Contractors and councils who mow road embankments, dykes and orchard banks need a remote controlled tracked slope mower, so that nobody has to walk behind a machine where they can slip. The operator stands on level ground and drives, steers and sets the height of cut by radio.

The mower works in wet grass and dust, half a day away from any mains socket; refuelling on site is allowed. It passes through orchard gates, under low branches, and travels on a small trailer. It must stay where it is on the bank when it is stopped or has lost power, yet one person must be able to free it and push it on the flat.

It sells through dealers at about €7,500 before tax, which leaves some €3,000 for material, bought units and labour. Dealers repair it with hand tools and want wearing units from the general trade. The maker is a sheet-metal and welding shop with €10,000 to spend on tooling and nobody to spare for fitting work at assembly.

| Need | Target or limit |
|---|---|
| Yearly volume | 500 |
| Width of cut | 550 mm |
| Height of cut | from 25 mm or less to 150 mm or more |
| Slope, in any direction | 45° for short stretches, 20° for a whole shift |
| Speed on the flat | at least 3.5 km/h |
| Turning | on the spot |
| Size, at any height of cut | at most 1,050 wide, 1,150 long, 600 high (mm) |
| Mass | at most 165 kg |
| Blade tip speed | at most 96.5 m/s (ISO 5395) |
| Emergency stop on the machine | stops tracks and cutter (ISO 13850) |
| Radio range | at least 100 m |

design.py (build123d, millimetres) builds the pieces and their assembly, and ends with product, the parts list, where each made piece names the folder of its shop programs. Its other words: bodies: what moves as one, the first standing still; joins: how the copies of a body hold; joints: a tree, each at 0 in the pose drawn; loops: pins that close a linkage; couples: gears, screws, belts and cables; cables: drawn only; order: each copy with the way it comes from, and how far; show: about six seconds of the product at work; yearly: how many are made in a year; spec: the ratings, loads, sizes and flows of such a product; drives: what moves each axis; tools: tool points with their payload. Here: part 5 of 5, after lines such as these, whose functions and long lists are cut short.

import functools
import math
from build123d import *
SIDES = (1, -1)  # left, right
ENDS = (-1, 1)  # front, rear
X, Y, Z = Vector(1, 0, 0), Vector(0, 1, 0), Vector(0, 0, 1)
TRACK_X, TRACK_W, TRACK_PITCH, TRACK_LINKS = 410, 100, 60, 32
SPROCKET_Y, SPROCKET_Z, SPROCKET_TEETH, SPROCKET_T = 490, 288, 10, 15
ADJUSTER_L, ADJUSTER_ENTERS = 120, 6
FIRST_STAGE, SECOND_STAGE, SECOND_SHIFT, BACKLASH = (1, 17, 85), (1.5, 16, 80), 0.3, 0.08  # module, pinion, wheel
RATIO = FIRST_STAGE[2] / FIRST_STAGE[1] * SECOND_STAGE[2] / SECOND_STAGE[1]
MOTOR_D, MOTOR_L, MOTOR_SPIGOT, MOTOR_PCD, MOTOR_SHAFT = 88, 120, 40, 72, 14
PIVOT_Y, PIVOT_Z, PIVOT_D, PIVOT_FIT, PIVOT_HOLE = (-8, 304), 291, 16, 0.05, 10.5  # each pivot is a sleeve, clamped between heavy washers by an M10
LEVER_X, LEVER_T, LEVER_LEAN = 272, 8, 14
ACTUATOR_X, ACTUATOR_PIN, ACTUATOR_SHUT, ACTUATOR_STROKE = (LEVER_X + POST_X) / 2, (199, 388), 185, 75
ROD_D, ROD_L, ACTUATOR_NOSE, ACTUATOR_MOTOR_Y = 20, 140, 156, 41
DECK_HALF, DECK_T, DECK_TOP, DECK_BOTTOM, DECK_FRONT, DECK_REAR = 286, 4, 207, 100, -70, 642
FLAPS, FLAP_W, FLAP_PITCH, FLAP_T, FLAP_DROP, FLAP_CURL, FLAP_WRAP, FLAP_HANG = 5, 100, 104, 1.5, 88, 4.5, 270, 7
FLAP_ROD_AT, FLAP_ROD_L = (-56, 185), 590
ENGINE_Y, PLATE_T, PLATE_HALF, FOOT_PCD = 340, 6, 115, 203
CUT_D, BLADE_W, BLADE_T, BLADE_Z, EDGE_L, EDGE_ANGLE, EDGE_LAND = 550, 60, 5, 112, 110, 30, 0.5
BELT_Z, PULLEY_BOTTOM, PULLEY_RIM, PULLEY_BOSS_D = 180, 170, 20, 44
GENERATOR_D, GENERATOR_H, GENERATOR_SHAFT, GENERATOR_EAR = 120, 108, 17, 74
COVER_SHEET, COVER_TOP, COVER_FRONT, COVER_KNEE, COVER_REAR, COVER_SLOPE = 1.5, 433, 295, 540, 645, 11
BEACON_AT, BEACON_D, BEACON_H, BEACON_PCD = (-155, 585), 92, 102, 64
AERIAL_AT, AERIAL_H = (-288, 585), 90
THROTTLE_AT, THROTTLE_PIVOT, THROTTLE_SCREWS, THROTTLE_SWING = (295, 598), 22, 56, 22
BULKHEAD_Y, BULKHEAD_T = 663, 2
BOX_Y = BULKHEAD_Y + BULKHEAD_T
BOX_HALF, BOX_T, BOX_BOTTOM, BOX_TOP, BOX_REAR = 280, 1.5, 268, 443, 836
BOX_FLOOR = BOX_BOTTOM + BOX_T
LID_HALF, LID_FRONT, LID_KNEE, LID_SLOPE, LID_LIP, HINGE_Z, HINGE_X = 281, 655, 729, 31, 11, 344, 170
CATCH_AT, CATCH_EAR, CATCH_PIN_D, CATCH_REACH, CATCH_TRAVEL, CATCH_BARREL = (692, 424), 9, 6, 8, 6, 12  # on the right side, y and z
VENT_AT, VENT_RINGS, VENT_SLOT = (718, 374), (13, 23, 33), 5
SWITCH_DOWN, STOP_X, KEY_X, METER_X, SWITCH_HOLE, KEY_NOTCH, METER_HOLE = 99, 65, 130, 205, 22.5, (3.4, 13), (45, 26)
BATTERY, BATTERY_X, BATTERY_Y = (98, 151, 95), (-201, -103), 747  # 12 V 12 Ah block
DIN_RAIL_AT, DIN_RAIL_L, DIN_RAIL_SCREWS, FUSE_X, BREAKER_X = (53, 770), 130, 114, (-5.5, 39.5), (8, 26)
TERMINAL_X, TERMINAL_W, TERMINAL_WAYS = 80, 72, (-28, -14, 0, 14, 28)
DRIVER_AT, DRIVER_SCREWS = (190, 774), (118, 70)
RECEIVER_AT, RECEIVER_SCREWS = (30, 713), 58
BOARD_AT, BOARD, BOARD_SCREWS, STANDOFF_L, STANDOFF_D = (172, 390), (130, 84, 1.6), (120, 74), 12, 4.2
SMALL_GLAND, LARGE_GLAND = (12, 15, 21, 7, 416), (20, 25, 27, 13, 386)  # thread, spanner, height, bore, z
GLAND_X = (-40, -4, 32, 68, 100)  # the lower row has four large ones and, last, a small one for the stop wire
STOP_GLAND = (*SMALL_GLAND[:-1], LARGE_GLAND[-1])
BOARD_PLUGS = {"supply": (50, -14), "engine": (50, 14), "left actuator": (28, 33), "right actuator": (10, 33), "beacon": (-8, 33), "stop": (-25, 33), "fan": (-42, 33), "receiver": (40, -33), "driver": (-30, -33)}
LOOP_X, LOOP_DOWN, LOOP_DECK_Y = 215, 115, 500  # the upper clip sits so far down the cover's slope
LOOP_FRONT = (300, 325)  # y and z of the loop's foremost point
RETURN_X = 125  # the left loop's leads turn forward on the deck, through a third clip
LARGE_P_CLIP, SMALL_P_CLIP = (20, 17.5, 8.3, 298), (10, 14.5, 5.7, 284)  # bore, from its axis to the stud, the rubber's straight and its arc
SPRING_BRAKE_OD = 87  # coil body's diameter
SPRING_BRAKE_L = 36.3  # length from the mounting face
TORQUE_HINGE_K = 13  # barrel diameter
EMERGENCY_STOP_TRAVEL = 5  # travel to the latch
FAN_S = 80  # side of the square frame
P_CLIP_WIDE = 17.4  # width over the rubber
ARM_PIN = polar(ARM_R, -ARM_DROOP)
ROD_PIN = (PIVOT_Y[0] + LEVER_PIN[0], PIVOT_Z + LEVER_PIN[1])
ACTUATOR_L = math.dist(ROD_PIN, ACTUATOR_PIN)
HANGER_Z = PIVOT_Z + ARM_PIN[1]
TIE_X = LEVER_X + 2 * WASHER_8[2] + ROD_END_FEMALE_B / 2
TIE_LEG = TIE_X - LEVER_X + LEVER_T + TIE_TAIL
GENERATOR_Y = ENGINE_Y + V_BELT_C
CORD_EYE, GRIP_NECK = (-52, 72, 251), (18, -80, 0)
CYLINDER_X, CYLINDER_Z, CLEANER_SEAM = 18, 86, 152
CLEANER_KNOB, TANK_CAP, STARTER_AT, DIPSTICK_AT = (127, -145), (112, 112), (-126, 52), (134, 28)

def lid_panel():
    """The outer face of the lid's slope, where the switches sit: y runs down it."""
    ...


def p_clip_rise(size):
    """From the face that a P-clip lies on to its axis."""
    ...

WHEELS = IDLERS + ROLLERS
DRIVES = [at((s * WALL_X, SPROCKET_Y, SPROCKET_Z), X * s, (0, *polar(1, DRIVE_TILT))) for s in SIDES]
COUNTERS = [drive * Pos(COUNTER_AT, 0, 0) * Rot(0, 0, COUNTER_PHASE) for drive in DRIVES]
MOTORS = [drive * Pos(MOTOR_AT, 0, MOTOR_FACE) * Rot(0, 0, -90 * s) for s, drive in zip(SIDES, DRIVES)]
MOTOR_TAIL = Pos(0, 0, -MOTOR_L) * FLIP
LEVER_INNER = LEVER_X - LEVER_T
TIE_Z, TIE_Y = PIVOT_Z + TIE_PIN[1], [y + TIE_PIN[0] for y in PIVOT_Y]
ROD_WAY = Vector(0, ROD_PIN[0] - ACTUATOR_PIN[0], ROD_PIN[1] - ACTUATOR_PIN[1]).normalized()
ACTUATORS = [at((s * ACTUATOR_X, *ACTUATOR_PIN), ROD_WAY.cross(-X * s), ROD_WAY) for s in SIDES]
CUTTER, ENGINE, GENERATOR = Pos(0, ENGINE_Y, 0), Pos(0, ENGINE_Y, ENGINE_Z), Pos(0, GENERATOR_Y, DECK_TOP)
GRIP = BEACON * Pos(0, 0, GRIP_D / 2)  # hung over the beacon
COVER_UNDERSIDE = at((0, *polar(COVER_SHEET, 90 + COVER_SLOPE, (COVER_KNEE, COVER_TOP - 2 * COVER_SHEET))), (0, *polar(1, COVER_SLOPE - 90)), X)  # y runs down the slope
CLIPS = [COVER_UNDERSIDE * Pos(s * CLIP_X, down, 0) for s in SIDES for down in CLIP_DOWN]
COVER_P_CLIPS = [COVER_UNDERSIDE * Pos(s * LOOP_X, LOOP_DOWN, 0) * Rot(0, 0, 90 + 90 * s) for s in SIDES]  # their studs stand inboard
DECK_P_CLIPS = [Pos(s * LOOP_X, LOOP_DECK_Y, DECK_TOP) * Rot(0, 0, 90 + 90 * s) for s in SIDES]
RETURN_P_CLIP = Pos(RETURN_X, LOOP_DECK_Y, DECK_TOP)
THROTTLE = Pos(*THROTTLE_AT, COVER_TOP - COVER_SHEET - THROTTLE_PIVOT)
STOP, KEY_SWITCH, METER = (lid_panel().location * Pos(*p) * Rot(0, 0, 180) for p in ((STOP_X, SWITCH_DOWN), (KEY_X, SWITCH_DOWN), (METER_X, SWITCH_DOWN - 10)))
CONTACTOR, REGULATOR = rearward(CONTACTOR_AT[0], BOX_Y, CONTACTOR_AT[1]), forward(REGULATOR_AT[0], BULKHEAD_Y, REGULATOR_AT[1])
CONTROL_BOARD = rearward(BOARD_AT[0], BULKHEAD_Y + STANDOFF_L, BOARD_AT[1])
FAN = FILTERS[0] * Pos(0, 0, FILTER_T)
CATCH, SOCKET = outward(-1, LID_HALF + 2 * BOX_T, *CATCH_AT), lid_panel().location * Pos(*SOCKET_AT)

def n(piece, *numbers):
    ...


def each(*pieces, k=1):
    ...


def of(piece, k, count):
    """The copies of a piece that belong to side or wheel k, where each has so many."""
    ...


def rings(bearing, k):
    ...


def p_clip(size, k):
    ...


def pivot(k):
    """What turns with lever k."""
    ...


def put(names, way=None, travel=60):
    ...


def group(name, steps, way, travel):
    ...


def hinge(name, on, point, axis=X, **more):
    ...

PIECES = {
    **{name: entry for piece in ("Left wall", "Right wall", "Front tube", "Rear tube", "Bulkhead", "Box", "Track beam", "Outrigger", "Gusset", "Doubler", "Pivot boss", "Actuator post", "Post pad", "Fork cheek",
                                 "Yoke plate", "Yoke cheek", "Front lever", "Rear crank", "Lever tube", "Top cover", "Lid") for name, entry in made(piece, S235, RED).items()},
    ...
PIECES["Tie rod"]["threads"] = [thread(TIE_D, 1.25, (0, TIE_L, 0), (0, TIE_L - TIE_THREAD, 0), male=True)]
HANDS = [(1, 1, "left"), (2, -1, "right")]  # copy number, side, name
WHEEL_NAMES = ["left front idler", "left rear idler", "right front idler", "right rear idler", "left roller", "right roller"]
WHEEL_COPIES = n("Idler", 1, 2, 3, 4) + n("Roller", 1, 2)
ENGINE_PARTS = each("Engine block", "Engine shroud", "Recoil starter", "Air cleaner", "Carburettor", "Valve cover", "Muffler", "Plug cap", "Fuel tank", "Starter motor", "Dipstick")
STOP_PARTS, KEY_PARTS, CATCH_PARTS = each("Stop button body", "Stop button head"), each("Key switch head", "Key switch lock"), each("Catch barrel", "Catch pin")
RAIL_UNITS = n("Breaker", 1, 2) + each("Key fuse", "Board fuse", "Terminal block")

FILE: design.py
COVER_STUDS, DECK_STUDS = n("Clip stud", 1, 4), n("Clip stud", 2, 3, 5)
COVER_CLAMPS = [p_clip("Small", 1) + p_clip("Large", 1), n("Clip spacer", 1, 4), n("Clip nut", 1, 4)]  # what goes on the studs, in turn
DECK_CLAMPS = [p_clip("Small", 2) + p_clip("Small", 3) + p_clip("Large", 2), n("Clip spacer", 2, 3, 5), n("Clip nut", 2, 3, 5)]
PANEL, UNDER_COVER = lid_panel().z_dir, COVER_UNDERSIDE.z_axis.direction

BODIES = {
    "frame": ["Left wall-1"],
    **{name: [WHEEL_COPIES[k - 1], f"Wheel circlip-{k}", *of("Wheel bearing outer", k, 2)] for k, name in enumerate(WHEEL_NAMES, 1)},
    "lift": n("Front lever", 1, 2) + n("Lever tube") + n("Fork cheek", 3, 4) + [name for k in (1, 3) for name in pivot(k) + each("Clevis pin", "Clevis washer", "Clevis split pin", k=k)],
    "deck": [*each("Deck", "Engine plate", "Flap rod", "Generator body", "V-belt", "Belt guard"), *ENGINE_PARTS, *n("Engine bolt", 1, 2, 3), *DECK_STUDS, *[name for names in DECK_CLAMPS for name in names],
             *[name for k in (1, 2, 3, 4) for name in each("Deck lug", "Hanger sleeve", "Hanger screw", "Hanger nut", "Guard bolt", k=k) + of("Hanger washer", k, 2)],
             *[name for k in (1, 2) for name in each("Flap spacer", "Flap washer", "Flap split pin", "Generator washer", "Generator bolt", k=k)]],
    "cutter": each("Crankshaft", "Crank key", "Engine pulley", "Blade hub", "Blade", "Crank bolt") + n("Blade bolt", 1, 2),
    "generator": each("Generator shaft", "Generator key", "Generator pulley", "Pulley washer", "Pulley bolt"),
    **{f"flap {k}": n("Flap", k) for k in range(1, FLAPS + 1)},
    "lid": [*each("Lid", "Stop button nut", "Stop button contacts", "Key switch nut", "Key switch contacts", "Battery meter", "Stop button body", "Key switch head"),
            *each("Lid seal", "Catch barrel", "Charging socket", "Socket nut", "Socket cap"), *n("Hinge moving leaf", 1, 2), *of("Hinge screw", 2, 4), *of("Hinge nut", 2, 4)],
    "catch": n("Catch pin"),
    "stop button": n("Stop button head"),
    "key": n("Key switch lock"),
    "throttle": each("Throttle lever", "Throttle knob"),
    "fan": n("Fan rotor"),
    "starter grip": n("Starter grip"),
}
JOINTS = [
    *[hinge(name, "frame", place.position) for name, place in zip(WHEEL_NAMES, WHEELS)],  # an idler's axle is also set along its slots by its adjuster, 43 in and 22 out in front, 60 and 5 behind
    hinge("lift", "frame", (0, PIVOT_Y[0], PIVOT_Z), range=[-25.7, 14.8]),
    hinge("deck", "lift", (0, PIVOT_Y[0] + ARM_PIN[0], HANGER_Z), range=[-14.8, 25.7]),
    hinge("cutter", "deck", (0, ENGINE_Y, BLADE_Z), -Z),
    hinge("generator", "deck", (0, GENERATOR_Y, BELT_Z), -Z),
    *[hinge(f"flap {k}", "deck", ((k - (FLAPS + 1) / 2) * FLAP_PITCH, *FLAP_ROD_AT), slack=True) for k in range(1, FLAPS + 1)],
    hinge("lid", "frame", (0, BOX_REAR + TORQUE_HINGE_K / 2, HINGE_Z), -X, range=[0, 180], holds_by=["Hinge pin-1", "Hinge moving leaf-1"], after={"catch": CATCH_TRAVEL}),
    {"name": "catch", "type": "slide", "on": "lid", "moves": "catch", "at": list(CATCH.position), "axis": list(-X), "range": [0, CATCH_TRAVEL], "holds_by": CATCH_PARTS},
    {"name": "stop button", "type": "slide", "on": "lid", "moves": "stop button", "at": list(STOP.position), "axis": list(-PANEL), "range": [0, EMERGENCY_STOP_TRAVEL], "holds_by": STOP_PARTS},
    hinge("key", "lid", KEY_SWITCH.position, PANEL, range=[-90, 0], holds_by=KEY_PARTS),  # off, on halfway, hand start at the end
    hinge("throttle", "frame", THROTTLE.position, range=[-THROTTLE_SWING, THROTTLE_SWING], holds_by=["Throttle body-1", "Throttle lever-1"]),
    hinge("fan", "frame", FAN.position),
    hinge("starter grip", "frame", (GRIP * Pos(*GRIP_NECK)).position, slack=True),  # it hangs loose on the recoil starter's cord, and is pulled out with it
]
COUPLES = [{"follows": "generator", "drive": "cutter", "between": ["Generator pulley-1", "Engine pulley-1"], "belt": "V-belt-1"}]
DRIVE_LIST = [{"joint": "cutter", "by": ["Engine block-1", "Crankshaft-1"], "rated": 15, "peak": 16, "speed": 3200 * 6}]  # 92 m/s at the blade's tip
LOOPS = []
JOINS = [
    *[[tube, wall, "weld"] for tube in ("Front tube-1", "Rear tube-1", "Bulkhead-1") for wall in ("Left wall-1", "Right wall-1")],  # MAG fillet welds, here and below
    ["Box-1", "Bulkhead-1", "weld"], ["Box-1", "Rear tube-1", "weld"], ["Rear tube-1", "Bulkhead-1", "weld"], ["Engine plate-1", "Deck-1", "weld"],
    *[[lug, "Deck-1", "weld"] for lug in n("Deck lug", 1, 2, 3, 4)],
    *[[stud, sheet, "weld"] for studs, sheet in ((COVER_STUDS, "Top cover-1"), (DECK_STUDS, "Deck-1")) for stud in studs],  # stud welds, before the powder coat; the threads are capped
    *[[cheek, f"Yoke plate-{k}", "weld"] for k in (1, 2, 3, 4) for cheek in of("Yoke cheek", k, 2)],
    *[[nut, sheet, "press"] for nuts, sheet in ((of("Hinge nut", 1, 4), "Box-1"), (of("Hinge nut", 2, 4), "Lid-1"), (n("Tab nut", 1, 2), "Top cover-1")) for nut in nuts],
    *[[clip, "Top cover-1", "glue"] for clip in n("Cable clip", 1, 2, 3, 4)], *[[pad, "Battery strap-1", "glue"] for pad in n("Battery pad", 1, 2)],
    *[[standoff, "Bulkhead-1", "press"] for standoff in n("Standoff", 1, 2, 3, 4)],
    *[[part, "Mounting rail-1", "snap"] for part in RAIL_UNITS], ["Battery meter-1", "Lid-1", "snap"],
    ["Lid seal-1", "Lid-1", "glue"], ["Seam seal-1", "Box-1", "glue"], ["Catch barrel-1", "Lid-1", "press"], ["Socket cap-1", "Charging socket-1", "press"],
    *[[bearing, wheel, "press"] for k, wheel in enumerate(WHEEL_COPIES, 1) for bearing in of("Wheel bearing outer", k, 2)],
]
FRAME_STEPS, WHEEL_STEPS, DRIVE_STEPS, PIVOT_STEPS, HANGER_STEPS, LINK_STEPS = [], [], [], [], [], []

for k, s, hand in HANDS:
    out, wall, beam = X * s, f"{hand.capitalize()} wall-1", f"Track beam-{k}"
    front, rear = 2 * k - 1, 2 * k
    sprocket, counter, rotor, release, crank, tie, case, ram = (f"{hand} {name}" for name in ("sprocket", "countershaft", "rotor", "brake release", "crank", "tie rod", "actuator", "actuator rod"))
    BODIES.update({
        sprocket: each("Sprocket", "Sprocket hub", "Sprocket key", "Sprocket washer", "Sprocket nut", "Sprocket split pin", "Output shaft", "Output wheel", "Wheel key", "Main bearing inner", "Tail bearing inner", k=k),
        counter: each("Countershaft", "Counter wheel", "Counter key", k=k) + of("Counter bearing inner", k, 2),
        rotor: each("Motor rotor", "Brake disc", k=k),
        release: n("Brake release", k),
        crank: each("Rear crank", "Rod end ball", "Rod end screw", "Rod end nut", k=k) + of("Rod end washer", k, 2) + pivot(rear),
        tie: each("Tie rod", "Tie washer", "Tie split pin", "Tie lock nut", "Rod end", k=k),
        case: each("Actuator case", "Actuator cap", k=k),
        ram: n("Actuator rod", k)})
    JOINTS += [
        hinge(sprocket, "frame", (s * TRACK_X, SPROCKET_Y, SPROCKET_Z)), hinge(counter, "frame", COUNTERS[k - 1].position), hinge(rotor, "frame", MOTORS[k - 1].position),
        hinge(release, "frame", (MOTORS[k - 1] * MOTOR_TAIL * Pos(0, 0, SPRING_BRAKE_L)).position, range=[0, 90], holds_by=each("Brake body", "Brake release", k=k)),
        hinge(crank, "frame", (s * LEVER_X, PIVOT_Y[1], PIVOT_Z)), hinge(tie, "lift", (s * LEVER_X, TIE_Y[0], TIE_Z)), hinge(case, "frame", ACTUATORS[k - 1].position),
        {"name": ram, "type": "slide", "on": case, "moves": ram, "at": list(ACTUATORS[k - 1].position), "axis": list(ROD_WAY), "range": [ACTUATOR_SHUT - ACTUATOR_L, ACTUATOR_SHUT + ACTUATOR_STROKE - ACTUATOR_L]}]
    LOOPS += [{"between": pair, "at": point, "axis": [1, 0, 0]} for pair, point in (
        ([ram, "lift"], [s * ACTUATOR_X, *ROD_PIN]), ([tie, crank], [s * TIE_X, TIE_Y[1], TIE_Z]), ([crank, "deck"], [s * LEVER_INNER, PIVOT_Y[1] + ARM_PIN[0], HANGER_Z]))]
    COUPLES += [
        {"follows": counter, "drive": sprocket, "ratio": -SECOND_STAGE[2] / SECOND_STAGE[1], "between": each("Countershaft", "Output wheel", k=k)},
        {"follows": rotor, "drive": counter, "ratio": -FIRST_STAGE[2] / FIRST_STAGE[1], "between": each("Motor rotor", "Counter wheel", k=k)},
        *[{"follows": WHEEL_NAMES[w - 1], "drive": sprocket, "between": [WHEEL_COPIES[w - 1], f"Sprocket-{k}"], "belt": f"Track-{k}"} for w in (front, rear, 4 + k)]]
    DRIVE_LIST += [
        {"joint": sprocket, "by": each("Motor stator", "Motor rotor", k=k), "rated": 41, "peak": 85, "speed": 3000 * 6 / RATIO, "brake": True},  # 1.75 N m x 25 x 0.94; 4.3 km/h; 45 degrees ask 57 N m with rolling, for short climbs
        {"joint": ram, "by": each("Actuator case", "Actuator rod", k=k), "rated": 1500, "peak": 1500, "speed": 6, "brake": True}]
    JOINS += [
        *[[part, wall, "weld"] for part in each("Nose plate", "Outrigger", "Actuator post", "Post pad", "Sill", "Upright", "Doubler", k=k) + of("Pivot boss", k, 2) + of("Gusset", k, 2)],
        [*each("Sill", "Upright", k=k), "weld"], [f"Upright-{k}", "Rear tube-1", "weld"], [*each("Doubler", "Sill", k=k), "weld"], [f"Doubler-{k}", "Bulkhead-1", "weld"],
        *[[part, beam, "weld"] for part in n("Outrigger", k) + of("Tension lug", k, 2)], *[[gusset, f"Outrigger-{k}", "weld"] for gusset in of("Gusset", k, 2)],
        [*each("Fork cheek", "Actuator post", k=k), "weld"], [f"Fork cheek-{k + 2}", f"Front lever-{k}", "weld"], ["Lever tube-1", f"Front lever-{k}", "weld"],
        [f"Bumper end-{k}", "Bumper bar-1", "weld"], [*each("Bumper cap", "Bumper end", k=k), "weld"], [*each("Sprocket", "Sprocket hub", k=k), "weld"],
        *[[bush, f"Pivot boss-{p}", "press"] for p in (front, rear) for bush in of("Pivot bush", p, 2)], [f"Arm bush-{front}", f"Front lever-{k}", "press"], [f"Arm bush-{rear}", f"Rear crank-{k}", "press"],
        *[[*each(*pair, k=k), "press"] for pair in (("Main bearing outer", "Gear case"), ("Shaft seal", "Gear case"), ("Main bearing inner", "Output shaft"),
                                                    ("Tail bearing inner", "Output shaft"), ("Output wheel", "Output shaft"), ("Counter wheel", "Countershaft"))],
        *[[bearing, f"Countershaft-{k}", "press"] for bearing in of("Counter bearing inner", k, 2)], *[[dowel, f"Gear case-{k}", "press"] for dowel in of("Case dowel", k, 2)]]

    FRAME_STEPS += [
        put(n("Upright", k), -Z), put(n("Sill", k), -out), put(n("Doubler", k), -out), put(n("Post pad", k), -out),
        put(of("Pivot boss", k, 2), -out), put(n("Nose plate", k), -Y), *group(f"{hand} post", [put(n("Actuator post", k)), put(n("Fork cheek", k), -out)], Z, 60),
        put(n("Outrigger", k), out), put(of("Gusset", k, 2), out), *group(f"{hand} beam", [put([beam]), put(of("Tension lug", k, 2), Z)], out, 100)]
    for w in (front, rear, 4 + k):
        bearings, away = [rings("Wheel", 2 * w + i) for i in (-1, 0)], Y * (1 if w == front else -1)
        sleeves = of("Idler sleeve", w, 2) if w < 5 else of("Roller sleeve", k, 2)
        yoke = group(f"yoke {w}", [put(n("Yoke plate", w)), put(of("Yoke cheek", w, 2), -away)], away, 120)
        WHEEL_STEPS += [
            *group(WHEEL_NAMES[w - 1], [put([WHEEL_COPIES[w - 1]]), put(bearings[0], out), put(n("Bearing spacer", w), out), put(bearings[1], out), put(n("Wheel circlip", w), out),
                                        put(sleeves[:1], out), put(sleeves[1:], -out), *(yoke if w < 5 else [])], -Z, 130),
            put(n("Axle bolt", w), out, 110), put(n("Axle nut", w), -out, 26)]
        if w < 5:
            WHEEL_STEPS += [put(n("Adjuster lock nut", w), Z), put(n("Adjuster thrust nut", w), Z), put(n("Adjuster screw", w), away, ADJUSTER_L)]
    key_way, counter_key_way = (place.x_axis.direction for place in (DRIVES[k - 1], COUNTERS[k - 1]))
    DRIVE_STEPS += [
        *group(f"{hand} gearbox", [
            put(n("Gear cover", k)),
            *group(f"{hand} shafts", [  # each gets its bearings on the press; they go into the cover together, in mesh
                put(n("Countershaft", k)), put(n("Counter key", k), counter_key_way, 20), put(n("Counter wheel", k), -out, 30),
                put(rings("Counter", front), -out, 20), put(rings("Counter", rear), out, 20),
                *group(f"{hand} output", [put(n("Output shaft", k)), put(n("Wheel key", k), key_way, 20), put(n("Output wheel", k), -out, 35),
                                          put(rings("Tail", k), -out, 20), put(rings("Main", k), out, 100)], -key_way, 40)], out, 60),
            # the gears are packed with grease; case and cover meet metal to metal, with flange sealant
            *group(f"{hand} case", [put(n("Gear case", k)), put(of("Case dowel", k, 2), -out)], out, 140),  # warmed to 90 C, it slips over the main bearing, on and off
            put(of("Case bolt", k, 2), -out, 30), put(n("Shaft seal", k), out, 80)], out, 200),
        put(of("Mounting washer", k, 4), -out, 100), put(of("Mounting bolt", k, 4), -out, 100),
        put(each("Motor stator", "Motor rotor", k=k), -out), put(of("Motor screw", k, 4), -out, MOTOR_L + 10),
        put(each("Brake body", "Brake plate", "Brake disc", "Brake release", k=k), -out), put(of("Brake screw", k, 3), -out), put(n("Sprocket key", k), key_way, 20),
        *group(sprocket, [put(n("Sprocket hub", k)), put(n("Sprocket", k), out)], out, 80), put(n("Sprocket washer", k), out), put(n("Sprocket nut", k), out), put(n("Sprocket split pin", k), key_way, 40)]
    seat_washers, head_washers, nut_washers = zip(of("Pivot washer", front, 3), of("Pivot washer", rear, 3))
    PIVOT_STEPS += [
        *group(crank, [put(n("Rear crank", k)), put(n("Arm bush", rear), -out)], -out, 40), put(of("Pivot sleeve", k, 2), out), put(list(seat_washers), -Z, 30), put(list(head_washers), out),
        put(of("Pivot screw", k, 2), out, 85), put(list(nut_washers), -out, 20), put(of("Pivot nut", k, 2), -out, 20), put(of("Hanger sleeve", k, 2), -out, 20)]
    HANGER_STEPS += [*[{"put": names, "path": [[0, 0, 40], [0, -50, 0], [0, 0, 180]]} for names in (of("Hanger washer", k, 4), of("Hanger nut", k, 2))], put(of("Hanger screw", k, 2), -out, 45)]
    LINK_STEPS += [
        {"put": n("Tie rod", k), "path": [list(out * (TIE_LEG + LEVER_X - TIE_X + 0.1)), list(-Y * 420)]}, put(n("Tie lock nut", k), Y, 30), put(each("Rod end", "Rod end ball", k=k), Y, 30),
        put(n("Tie washer", k), -out, 15), put(n("Tie split pin", k), Z, 25), *[put([washer], Z, 30) for washer in of("Rod end washer", k, 2)], put(n("Rod end screw", k), out, 40), put(n("Rod end nut", k), -out, 15),
        put(each("Actuator case", "Actuator cap", "Actuator rod", k=k), Z), put(of("Clevis pin", k, 2), out, 50), put(of("Clevis washer", k, 2), -out, 10), put(of("Clevis split pin", k, 2), Z, 25)]

OUT_OF_BOX = BOX_TOP - BOX_BOTTOM + 10
ORDER = [
    put(n("Left wall")), put(n("Front tube"), -X), put(n("Bulkhead"), -X), put(n("Rear tube"), Y), put(n("Right wall"), -X), put(n("Box"), Y, 100), *FRAME_STEPS,
    put(n("Standoff", 1, 2, 3, 4), -Y, 20), *WHEEL_STEPS, *DRIVE_STEPS,
    *[put(n("Pivot bush", 4 * k + i - 4, 4 * k + i - 2), X * s * way, 20) for k, s, _ in HANDS for i, way in ((1, 1), (2, -1))],
    {"group": "front levers", "steps": [put(n("Lever tube")), *[step for k, s, _ in HANDS for step in (put(n("Front lever", k), X * s), put(n("Fork cheek", k + 2), X * s))],
                                        *[put(n("Arm bush", 2 * k - 1), -X * s) for k, s, _ in HANDS]]},
    {"put": ["@front levers"], "path": [[0, 0, 80], [0, -70, 0], [0, 0, 120]]},  # the arms pass under the actuators' posts
    *PIVOT_STEPS,
    *group("deck", [
        put(n("Deck")), put(n("Engine plate"), Z), put(n("Deck lug", 1, 2, 3, 4), Z), put(DECK_STUDS, Z),
        put(n("Flap", *range(1, FLAPS + 1)) + n("Flap spacer", 1, 2), -Z, 100), put(n("Flap rod"), X, FLAP_ROD_L), put(n("Flap washer", 1), X, 20), put(n("Flap washer", 2), -X, 20), put(n("Flap split pin", 1, 2), Z, 25)], -Z, 280),
    *HANGER_STEPS,  # the deck is hung bare, so that a straight driver reaches the screws from the middle
    put(each("Generator body", "Generator shaft"), Z, 280), put(n("Generator washer", 1, 2), -Z, 120), put(n("Generator bolt", 1, 2), -Z, 120), put(n("Generator key"), X, 10), put(n("Generator pulley"), -Z, 120),
    put(n("Pulley washer"), -Z, 120), put(n("Pulley bolt"), -Z, 120),
    put(ENGINE_PARTS + n("Crankshaft"), Z, 320), put(n("Engine bolt", 1, 2, 3), -Z, 130), put(n("Crank key"), X, 10), put(n("Engine pulley"), -Z, 120),
    {"put": n("V-belt"), "in_place": "wound"},  # an endless belt, laid on with the generator slid forward
    put(n("Belt guard"), -Z, 110), put(n("Guard bolt", 1, 2, 3, 4), -Z, 120),
    put(n("Blade hub"), -Z, 80), put(n("Blade"), -Z), put(n("Crank bolt"), -Z), put(n("Blade bolt", 1, 2), -Z),
    *LINK_STEPS,
    *[{"put": n("Track", k), "in_place": "wound"} for k in (1, 2)],  # endless, lifted on from the side with both idlers slid in, then tensioned
    put(of("Hinge nut", 1, 4), -Y, 20), put(n("Seam seal"), Z, 110), put(each("Mounting rail", "Motor driver", "Receiver"), Z, OUT_OF_BOX), put(n("Unit screw", *range(1, 9)), Z, OUT_OF_BOX), put(n("Unit nut", *range(1, 9)), -Z, 20),
    put(n("Contactor"), Y, 30), put(n("Wall screw", 1, 2), Y, 20), {"put": n("Unit nut", 9, 10), "path": [[0, -12, 0], [0, 0, OUT_OF_BOX]]},
    put(n("Regulator"), Z), put(n("Wall screw", 3, 4), Y, 20), put(n("Unit nut", 11, 12), -Y, 12),
    put(of("Small gland", 1, 6) + of("Large gland", 1, 4), -Y, 12), put(of("Small gland nut", 1, 6) + of("Large gland nut", 1, 4), Y, 20),
    put(n("Control board"), Y, 30), put(n("Board screw", 1, 2, 3, 4), Y, 20), *[put([part], Z, OUT_OF_BOX) for part in RAIL_UNITS],
    {"put": DECK_CLAMPS[0], "path": [[0, 0, 30], [0, 20, 0], [0, 0, 270]]}, *[put(names, Z, 300) for names in DECK_CLAMPS[1:]],  # the third clip passes behind the tank
    *group("top cover", [put(n("Top cover")), put(COVER_STUDS, UNDER_COVER), put(n("Tab nut", 1, 2), -Y, 20), put(n("Cable clip", 1, 2, 3, 4), -Z), *[put(names, UNDER_COVER) for names in COVER_CLAMPS],
                         put(each("Beacon base", "Beacon collar", "Beacon lens", "Aerial"), Z), put(n("Beacon screw", 1, 2, 3), -Z), put(n("Aerial nut"), -Z),
                         put(each("Throttle body", "Throttle lever"), -Z, 70), put(n("Throttle knob"), Z), put(n("Throttle screw", 1, 2), Z)], Z, 100),
    put(n("Cover washer", 1, 2), Z, 30), put(n("Cover bolt", 1, 2), Z, 30), {"put": n("Cover nut", 1, 2), "path": [[0, 0, -80], [0, -450, 0]]}, put(n("Tab bolt", 1, 2), Y, 20), put(n("Starter grip"), Z, BEACON_H + 10),
    put(n("Vent filter", 1, 2), Z, 110), put(each("Fan frame", "Fan rotor"), Z, 110), put(n("Fan nut", 1, 3), -Y, 12), put(n("Fan nut", 2, 4), Y, 12), put(of("Fan screw", 1, 4), X, 20),
    put(of("Fan screw", 2, 4), -X, 20), put(of("Fan nut", 2, 4), X, 20),
    *[put(n("Battery", k), Z, OUT_OF_BOX) for k in (1, 2)], *group("strap", [put(n("Battery strap")), put(n("Battery pad", 1, 2), -Z, 20)], Z, OUT_OF_BOX),
    put(n("Strap bolt", 1, 2), Z, OUT_OF_BOX), put(n("Strap nut", 1, 2), -Z),
    *group("lid", [put(n("Lid")), put(STOP_PARTS + KEY_PARTS + n("Battery meter"), PANEL), put(each("Stop button nut", "Key switch nut"), -PANEL), put(each("Stop button contacts", "Key switch contacts"), -PANEL),
                   put(n("Charging socket"), -PANEL), put(n("Socket nut"), PANEL), put(n("Socket cap"), PANEL), put(of("Hinge nut", 2, 4), -Y, 15), put(n("Lid seal"), -Z)], Z, 110),
    put([name for k in (1, 2) for name in each("Hinge fixed leaf", "Hinge moving leaf", "Hinge pin", k=k)], Y), put(of("Hinge screw", 1, 8), Y), put(CATCH_PARTS, -X, 30),
    *group("bumper", [put(n("Bumper bar")), *[put(n(piece, k), X * s) for k, s, _ in HANDS for piece in ("Bumper end", "Bumper cap")], put(of("Crush tube", 1, 4), Y, 30)], -Y, 60),
    put(n("Bumper washer", 1, 2, 3, 4), -Y), put(n("Bumper bolt", 1, 2, 3, 4), -Y),
]

# Rails:
#   battery, 24 V 12 Ah: two blocks in series, through breaker 1 (63 A) to the contactor; 10 mm2 leads
#   charge, 28 V 45 A: generator, three-phase cable, regulator, two-core charge cable, breaker 2 (63 A), contactor's battery stud
#   drive, 24 V 55 A (120 A peak): contactor, terminal block, motor driver and, by a two-core cable, the starter motor
#   key, 24 V 3 A: battery stud, key fuse, key, the stop button's break contact, the lid's loom; the charging socket joins it ahead of the key.
#     This rail alone feeds the contactor's coil, the driver's enable with both brake coils, and the coil of the board's ignition relay. So key or
#     button cuts the drives, sets the brakes and earths the ignition, even while the motors feed the drive rail on the way downhill
#   control, 24 V 10 A: terminal block, board fuse, control board; 5 V 1 A from its converter for the receiver, 3.3 V for processor and tilt sensor
#   every rail returns to the terminal block's minus bar, and from there to the battery
# Loads:
#   track motors, their Hall sensors and their brakes: motor driver, by one hybrid cable each; the driver takes its speeds from the board
#   lift actuators, with their own limit switches: the board's two reversing relays, by one two-core cable each
#   starter solenoid and ignition: the board's other two relays, by the engine's loom. A dropped relay earths the ignition through the key's second
#     block, which opens only while the key is held at hand start, for the recoil starter on a flat battery
#   second stop of the engine: the stop button's make contact earths the ignition by a two-core cable of its own, looped at the hinge for the lid's whole swing
#   beacon and fan: the board's transistors; receiver: the board's serial input; meter: the lid's loom
# The board reads its tilt sensor and both 24 V rails. From 30 degrees it eases starts and stops; beyond 45 nose up it climbs on only with the deck in
# its lower half, which it knows from the lift's running time; beyond 50 it stops the engine. Downhill it slows the tracks when they lift the drive
# rail to 28.8 V, so the battery isn't overcharged.
def cable(d, finish, *stations):
    """Stations are (point, direction) on the frame, or (body, point, direction)."""
    return {"d": d, "finish": finish, "through": [[s[0] if len(s) > 2 else "frame", list(Vector(s[-2])), list(Vector(s[-1]).normalized())] for s in stations]}


def through_gland(size, k, way):
    """Both mouths of gland k, in the order in which a cable that runs that way along y meets them."""
    return [((GLAND_X[k], y, size[-1]), Y * way) for y in (BULKHEAD_Y - size[2], BOX_Y + 8)[::way]]


def on(place, *point):
    return (place * Pos(*point)).position


def through_p_clip(body, place, size, lie, way):
    """Both mouths of a P-clip, for a lead that runs that way along y; it lies so far from the axis, toward +x and away from the sheet."""
    along = place.y_axis.direction * math.copysign(1, way * place.y_axis.direction.Y)
    middle = on(place, 0, 0, p_clip_rise(size) + lie[1]) + X * lie[0]
    return [(body, middle + along * (e * P_CLIP_WIDE / 2), along) for e in ENDS]


def service_loop(s, lie):
    """Forward through the cover's clip, down round the loop, and rearward through the deck's clip. The loop hangs free between the two, and rolls as
    the deck moves. Each bundle is taped to a tight fit in its clips."""
    k, size = SIDES.index(s), SMALL_P_CLIP if s > 0 else LARGE_P_CLIP
    front = Vector(s * LOOP_X, *LOOP_FRONT) + (*lie, 0)
    return [*through_p_clip("frame", COVER_P_CLIPS[k], size, lie, -1), (front, -Z), *through_p_clip("deck", DECK_P_CLIPS[k], size, lie, 1)]


def turn_forward(lie):
    """From the left loop's lower clip, round on the deck and through the third clip."""
    rear = LOOP_DECK_Y + (P_CLIP_WIDE + LOOP_X - RETURN_X) / 2 + lie[0]
    return [("deck", ((LOOP_X + RETURN_X) / 2, rear, DECK_TOP + p_clip_rise(SMALL_P_CLIP)), -X), *through_p_clip("deck", RETURN_P_CLIP, SMALL_P_CLIP, (-lie[0], lie[1]), -1)]


def into(way, rise=25):
    """The last stretch of a lead, straight down into a terminal."""
    return [(Vector(way) + Z * rise, -Z), (way, -Z)]


def plug(name):
    return on(CONTROL_BOARD, *BOARD_PLUGS[name], BOARD[2])


def in_lid(*point):
    return on(lid_panel().location, *point)


POWER, RETURN, SHEATH = "red rubber", "black rubber", "black plastic"
POLES = [(x + side * 28, BATTERY_Y - BATTERY[1] / 2 + 40, BOX_FLOOR + BATTERY[2] + 6) for x in BATTERY_X for side in ENDS]
BREAKER_WAYS = [[(x, DIN_RAIL_AT[1] + e * 31, BOX_FLOOR + 46) for e in ENDS] for x in BREAKER_X]
MINUS_WAYS, PLUS_WAYS = ([(TERMINAL_X + x, DIN_RAIL_AT[1] + e * 18, BOX_FLOOR + 28) for x in TERMINAL_WAYS] for e in (1, -1))
KEY_FUSE, BOARD_FUSE = ([(x, DIN_RAIL_AT[1] + e * 23, BOX_FLOOR + 28) for e in ENDS] for x in FUSE_X)
DRIVER_FRONT, DRIVER_REAR = ([(DRIVER_AT[0] + x, DRIVER_AT[1] + e * 39, BOX_FLOOR + 46) for x in (-36, -12, 12, 36)] for e in ENDS)
BATTERY_STUD, LOAD_STUD = (on(CONTACTOR, x, 12, 50) for x in (12, -12))
COIL = on(CONTACTOR, 0, -14, 52)
RECEIVER_TOP = BOX_FLOOR + 15
CHARGE_END, STARTER_END = Vector(BREAKER_WAYS[1][0]) + Z * 30, Vector(PLUS_WAYS[2]) + Z * 36  # where the sheaths end and the two cores part
BOWDEN_LIE, STOP_WIRE_LIE, GENERATOR_LIE, STARTER_LIE, LOOM_LIE = (2.2, 0), (-2.6, 0), (-5, 0), (5, 0), (0, 7.5)  # side by side in their loops
CABLES = [
    cable(6, POWER, (POLES[1], Z), (Vector(POLES[1]) + (21, 0, 26), X), (POLES[2], -Z)),
    cable(6, POWER, (POLES[3], Z), ((-35, 727, 405), X), *into(BREAKER_WAYS[0][0], 30)),
    cable(6, RETURN, (POLES[0], Z), ((-190, 745, 400), (1, 1, 0)), ((0, 788, 378), X), *into(MINUS_WAYS[0], 35)),
    cable(6, POWER, (BREAKER_WAYS[0][1], Z), (Vector(BREAKER_WAYS[0][1]) + Z * 30, Z), ((0, 758, 385), -Y), (BATTERY_STUD, -Z)),
    cable(5, POWER, (BREAKER_WAYS[1][1], Z), (Vector(BREAKER_WAYS[1][1]) + Z * 25, Z), ((16, 760, 372), -Y), (BATTERY_STUD + (0, 6, -4), -Y)),
    cable(6, POWER, (LOAD_STUD, Z), ((44, 733, 376), (1, 0.8, 0)), *into(PLUS_WAYS[1], 40)),
    cable(6, POWER, (PLUS_WAYS[4], Z), ((128, 778, 342), (1, 1.3, 0)), (DRIVER_REAR[0], -Z)),
    cable(6, RETURN, (MINUS_WAYS[4], Z), ((134, 798, 338), (3, 1, 0)), (DRIVER_REAR[1], -Z)),
    cable(3, POWER, (PLUS_WAYS[0], Z), ((46, 772, 336), (-0.3, 1, 0)), (BOARD_FUSE[1], -Z)),
    cable(3, POWER, (BOARD_FUSE[0], Z), ((48, 738, 335), (1, -1, 1)), ((100, 722, 362), (1, -0.3, 0.4)), (plug("supply") + Y * 25, -Y), (plug("supply"), -Y)),
    cable(3, RETURN, (MINUS_WAYS[3], Z), ((110, 745, 372), (1, -2, 0)), (plug("supply") + (0, 25, 4), -Y), (plug("supply") + Z * 4, -Y)),
    cable(4, SHEATH, (plug("driver"), Y), ((208, 745, 372), Y), (DRIVER_REAR[3], -Z)),
    cable(3, SHEATH, (plug("receiver"), Y), ((90, 708, 325), (-1, 0, -1)), ((RECEIVER_AT[0] + 21, RECEIVER_AT[1], RECEIVER_TOP - 4), -X)),
    cable(3, SHEATH, (plug("fan"), Y), ((240, 705, 423), X), ((BOX_HALF - 12, VENT_AT[0], VENT_AT[1] + FAN_S / 2), -Z)),
    cable(3, RETURN, (COIL + X * 5, Y), ((24, 724, 326), X), ((70, 728, 330), X), ((94, 765, 340), Y), (MINUS_WAYS[3], -Z)),
    cable(3, POWER, (COIL - X * 5, Y), ((20, 725, 318), X), ((60, 726, 322), (1, 0.1, 0.2)), ((112, 738, 336), (1, 0.5, 0.3)), ((180, 785, 345), (1, 1, 0)), (DRIVER_REAR[2], -Z)),
    cable(4, SHEATH, (plug("stop"), Y), ((170, 716, 400), (-1, 0.2, -1)), ((70, 718, 345), (-1, 0, -0.3)), (COIL + (2, 0, 2), (-1, -0.6, -0.3))),
    cable(6, SHEATH, (COIL, Y), ((-14, 725, 326), -X), ((-36, 790, 326), Y), ((0, 824, 340), X), ("lid", (40, 822, 356), (1, 0, 0.5)), ("lid", in_lid(STOP_X - 10, SWITCH_DOWN, -39), X)),
    cable(3, SHEATH, ("lid", in_lid(STOP_X + 10, SWITCH_DOWN, -39), X), ("lid", in_lid(KEY_X - 15, SWITCH_DOWN, -37), X)),
    cable(3, SHEATH, ("lid", in_lid(KEY_X + 15, SWITCH_DOWN, -37), X), ("lid", in_lid(METER_X, SWITCH_DOWN - 10, -18), PANEL)),
    cable(4, SHEATH, ("lid", on(SOCKET, 0, 0, -BOX_T - 7.5), -PANEL), ("lid", in_lid(KEY_X + 45, SWITCH_DOWN - 35, -34), (-1, 0.5, -0.5)), ("lid", in_lid(KEY_X + 10, SWITCH_DOWN - 20, -37), (-0.3, 1, -0.6))),
    cable(4, SHEATH, ("lid", in_lid(STOP_X + 5, SWITCH_DOWN + 19, -39), (0, 1, -0.6)), ((92, 826, 320), (1, 0, -0.2)), ((132, 806, 339), (0.2, -1, 0.8)), ((86, 718, 366), (0, -1, 0.2)),
          *through_gland(STOP_GLAND, 4, -1), ((116, 590, 398), (0.6, -1, 0.1)), *service_loop(1, STOP_WIRE_LIE), *turn_forward(STOP_WIRE_LIE),
          ("deck", (136, 345, 245), (0, -1, 0.6)), ("deck", (122, 314, 300), (-0.4, -0.2, 1)), ("deck", on(ENGINE, 91, -30, 112), -X)),
    cable(3, POWER, (BATTERY_STUD + (-4, 0, -4), -X), ((-20, 732, 342), Y), *into(KEY_FUSE[0], 15)),
    cable(3, POWER, (KEY_FUSE[1], Z), ((-12, 802, 340), (0, 0.5, 1)), ((10, 820, 358), X), ("lid", (65, 826, 352), X), ("lid", in_lid(KEY_X - 10, SWITCH_DOWN + 15, -45), PANEL)),
    cable(4, SHEATH, (plug("engine"), Y), ((112, 712, 410), (-1, 0, 0.3)), *through_gland(SMALL_GLAND, 4, -1), ((40, 560, 402), (-1, -0.6, 0)), ((-130, 520, 391), (-1, -0.4, 0)),
          *service_loop(-1, LOOM_LIE), ("deck", (-190, 548, 234), (1, 0.5, 0.3)), ("deck", (-137, 532, 256), (0.6, -1, 0.7)),
          ("deck", on(ENGINE, STARTER_AT[0] - 8, STARTER_AT[1] + 48, 103), -Y)),
    cable(4, SHEATH, ((RECEIVER_AT[0] - 21, RECEIVER_AT[1], RECEIVER_TOP - 4), -X), ((-42, 700, 330), Z), ((-44, 698, 395), Z), *through_gland(SMALL_GLAND, 0, -1), ((-70, 612, 418), -X), ((-240, 596, 400), -X),
          ((*AERIAL_AT, COVER_TOP - 14), Z)),
    cable(4, SHEATH, (plug("beacon"), Y), ((140, 722, 428), -X), ((30, 712, 424), -X), *through_gland(SMALL_GLAND, 1, -1), ((-40, 596, 416), -X), ((-130, BEACON_AT[1], 408), -X), ((*BEACON_AT, COVER_TOP - 6), Z), ((*BEACON_AT, COVER_TOP), Z)),
    cable(10, SHEATH, (on(REGULATOR, 29, -10, 28), -Y), ((-130, 570, 402), (-1, -1, 0)), *service_loop(-1, GENERATOR_LIE), ("deck", (-196, 552, 218), (1, 0.5, 0)),
          ("deck", (-119, 542, 254), (0.5, -0.2, 1)), ("deck", on(GENERATOR, -GENERATOR_D / 2 - 8, 0, 86), X)),
    cable(10, SHEATH, (on(REGULATOR, 29, 10, 28), -Y), ((-68, 600, 400), X), *through_gland(LARGE_GLAND, 0, 1), ((-4, 722, 392), (1, 1, 0)), (CHARGE_END, -Z)),
    cable(5, POWER, (CHARGE_END, -Z), (BREAKER_WAYS[1][0], -Z)),
    cable(5, RETURN, (CHARGE_END, (1, 0.3, 0)), ((62, 768, 350), (0.8, 1, 0)), *into(MINUS_WAYS[2])),
    cable(5, POWER, (STARTER_END, -Z), (PLUS_WAYS[2], -Z)),
    cable(5, RETURN, (STARTER_END, Y), ((73, 775, 332), (-0.4, 1, -0.3)), *into(MINUS_WAYS[1], 15)),
    cable(10, SHEATH, (STARTER_END, Z), ((52, 714, 386), (-0.5, -1, 0)), *through_gland(LARGE_GLAND, 2, -1), ((-30, 550, 392), (-1, -0.3, 0.1)), ((-130, 525, 400), (-1, -0.4, 0)),
          *service_loop(-1, STARTER_LIE), ("deck", (-185, 548, 226), (1, 0.5, 0.3)), ("deck", (-136, 537, 245), (0.8, -1, 0.5)),
          ("deck", on(ENGINE, STARTER_AT[0], STARTER_AT[1] + 48, 90), -Y)),
    cable(5, SHEATH, (on(THROTTLE, 0, -36, THROTTLE_PIVOT - 6), -Y), ((256, 498, 406), (-1, -0.8, -0.2)), *service_loop(1, BOWDEN_LIE), *turn_forward(BOWDEN_LIE),
          ("deck", (128, 345, 245), (0, -1, 0.5)), ("deck", on(ENGINE, 100, -150, CYLINDER_Z + 23), -Y)),
    # the recoil starter's spring reel pays this cord out and takes it up as the deck moves
    cable(3.5, "#e8a060 plastic", ("deck", on(ENGINE, *CORD_EYE), Y), (on(GRIP, *GRIP_NECK) - Y * 12, Y), ("starter grip", on(GRIP, *GRIP_NECK), Y), ("starter grip", on(GRIP, *GRIP_NECK) + Y * 18, Y)),
]
for k, s, hand in HANDS:
    motor, case = MOTORS[k - 1], ACTUATORS[k - 1]
    outlet, small, large = on(motor, -MOTOR_D / 2 - 10, 0, 20 - MOTOR_L), 4 - k, 5 - 2 * k
    CABLES += [
        cable(11, SHEATH, (DRIVER_FRONT[k - 1], Z), ((130 - 10 * k, 722 + 22 * k, 380 + 8 * k), -X), *through_gland(LARGE_GLAND, large, -1), ((GLAND_X[large] + s * 50, outlet.Y, 384), X * s), (outlet, X * s)),
        cable(4, SHEATH, (on(motor * MOTOR_TAIL, 0, -SPRING_BRAKE_OD / 2, 19), (motor * MOTOR_TAIL).y_axis.direction * -1), (on(motor, -32, 50, -MOTOR_L - 8), motor.x_axis.direction * -1 - motor.y_axis.direction), (on(motor, -MOTOR_D / 2 - 10, 14, 28 - MOTOR_L), motor.y_axis.direction * -1)),
        cable(6, SHEATH, (plug(f"{hand} actuator"), Y), ((110, 692 + 8 * k, 422), -X), *through_gland(SMALL_GLAND, small, -1), ((GLAND_X[small] + s * 60, 570, 418), X * s),
              *[(on(clip, 0, 0, 6), clip.y_axis.direction) for clip in CLIPS[2 * k - 2:2 * k]], ((s * 225, 270, 358), -Y), (f"{hand} actuator", on(case, 16, ACTUATOR_MOTOR_Y, 0), ROD_WAY))]


# By estimate it stands on 45 degrees in any direction at any height of cut. Nose up it rears at 55 with the deck down, 50 at a cut of 112 and 48 at the top.
product = {
    "name": "Remote controlled tracked slope mower, 550 mm cut",
    "yearly": 500,
    "pieces": PIECES,
    "bodies": BODIES,
    "joins": JOINS,
    "joints": JOINTS,
    "loops": LOOPS,
    "couples": COUPLES,
    "drives": DRIVE_LIST,
    "tools": [{"on": "Blade-1", "at": [0, ENGINE_Y, BLADE_Z], "payload_kg": 0}],
    "cables": CABLES,
    "order": ORDER,
    "show": [
        {"move": {"left actuator rod": 24, "right actuator rod": 24, "cutter": 360}, "seconds": 1},
        {"move": {"left actuator rod": -44, "right actuator rod": -44, "cutter": 1080}, "seconds": 1.5},
        {"move": {"left sprocket": 360, "right sprocket": 360, "cutter": 2880}, "seconds": 2, "steady": True},
        {"move": {"left sprocket": 540, "right sprocket": 180, "cutter": 3600, "left actuator rod": 0, "right actuator rod": 0}, "seconds": 1.5}],
    "spec": {"size": [920, 990, None], "grams": 135000, "volts": 24},
}
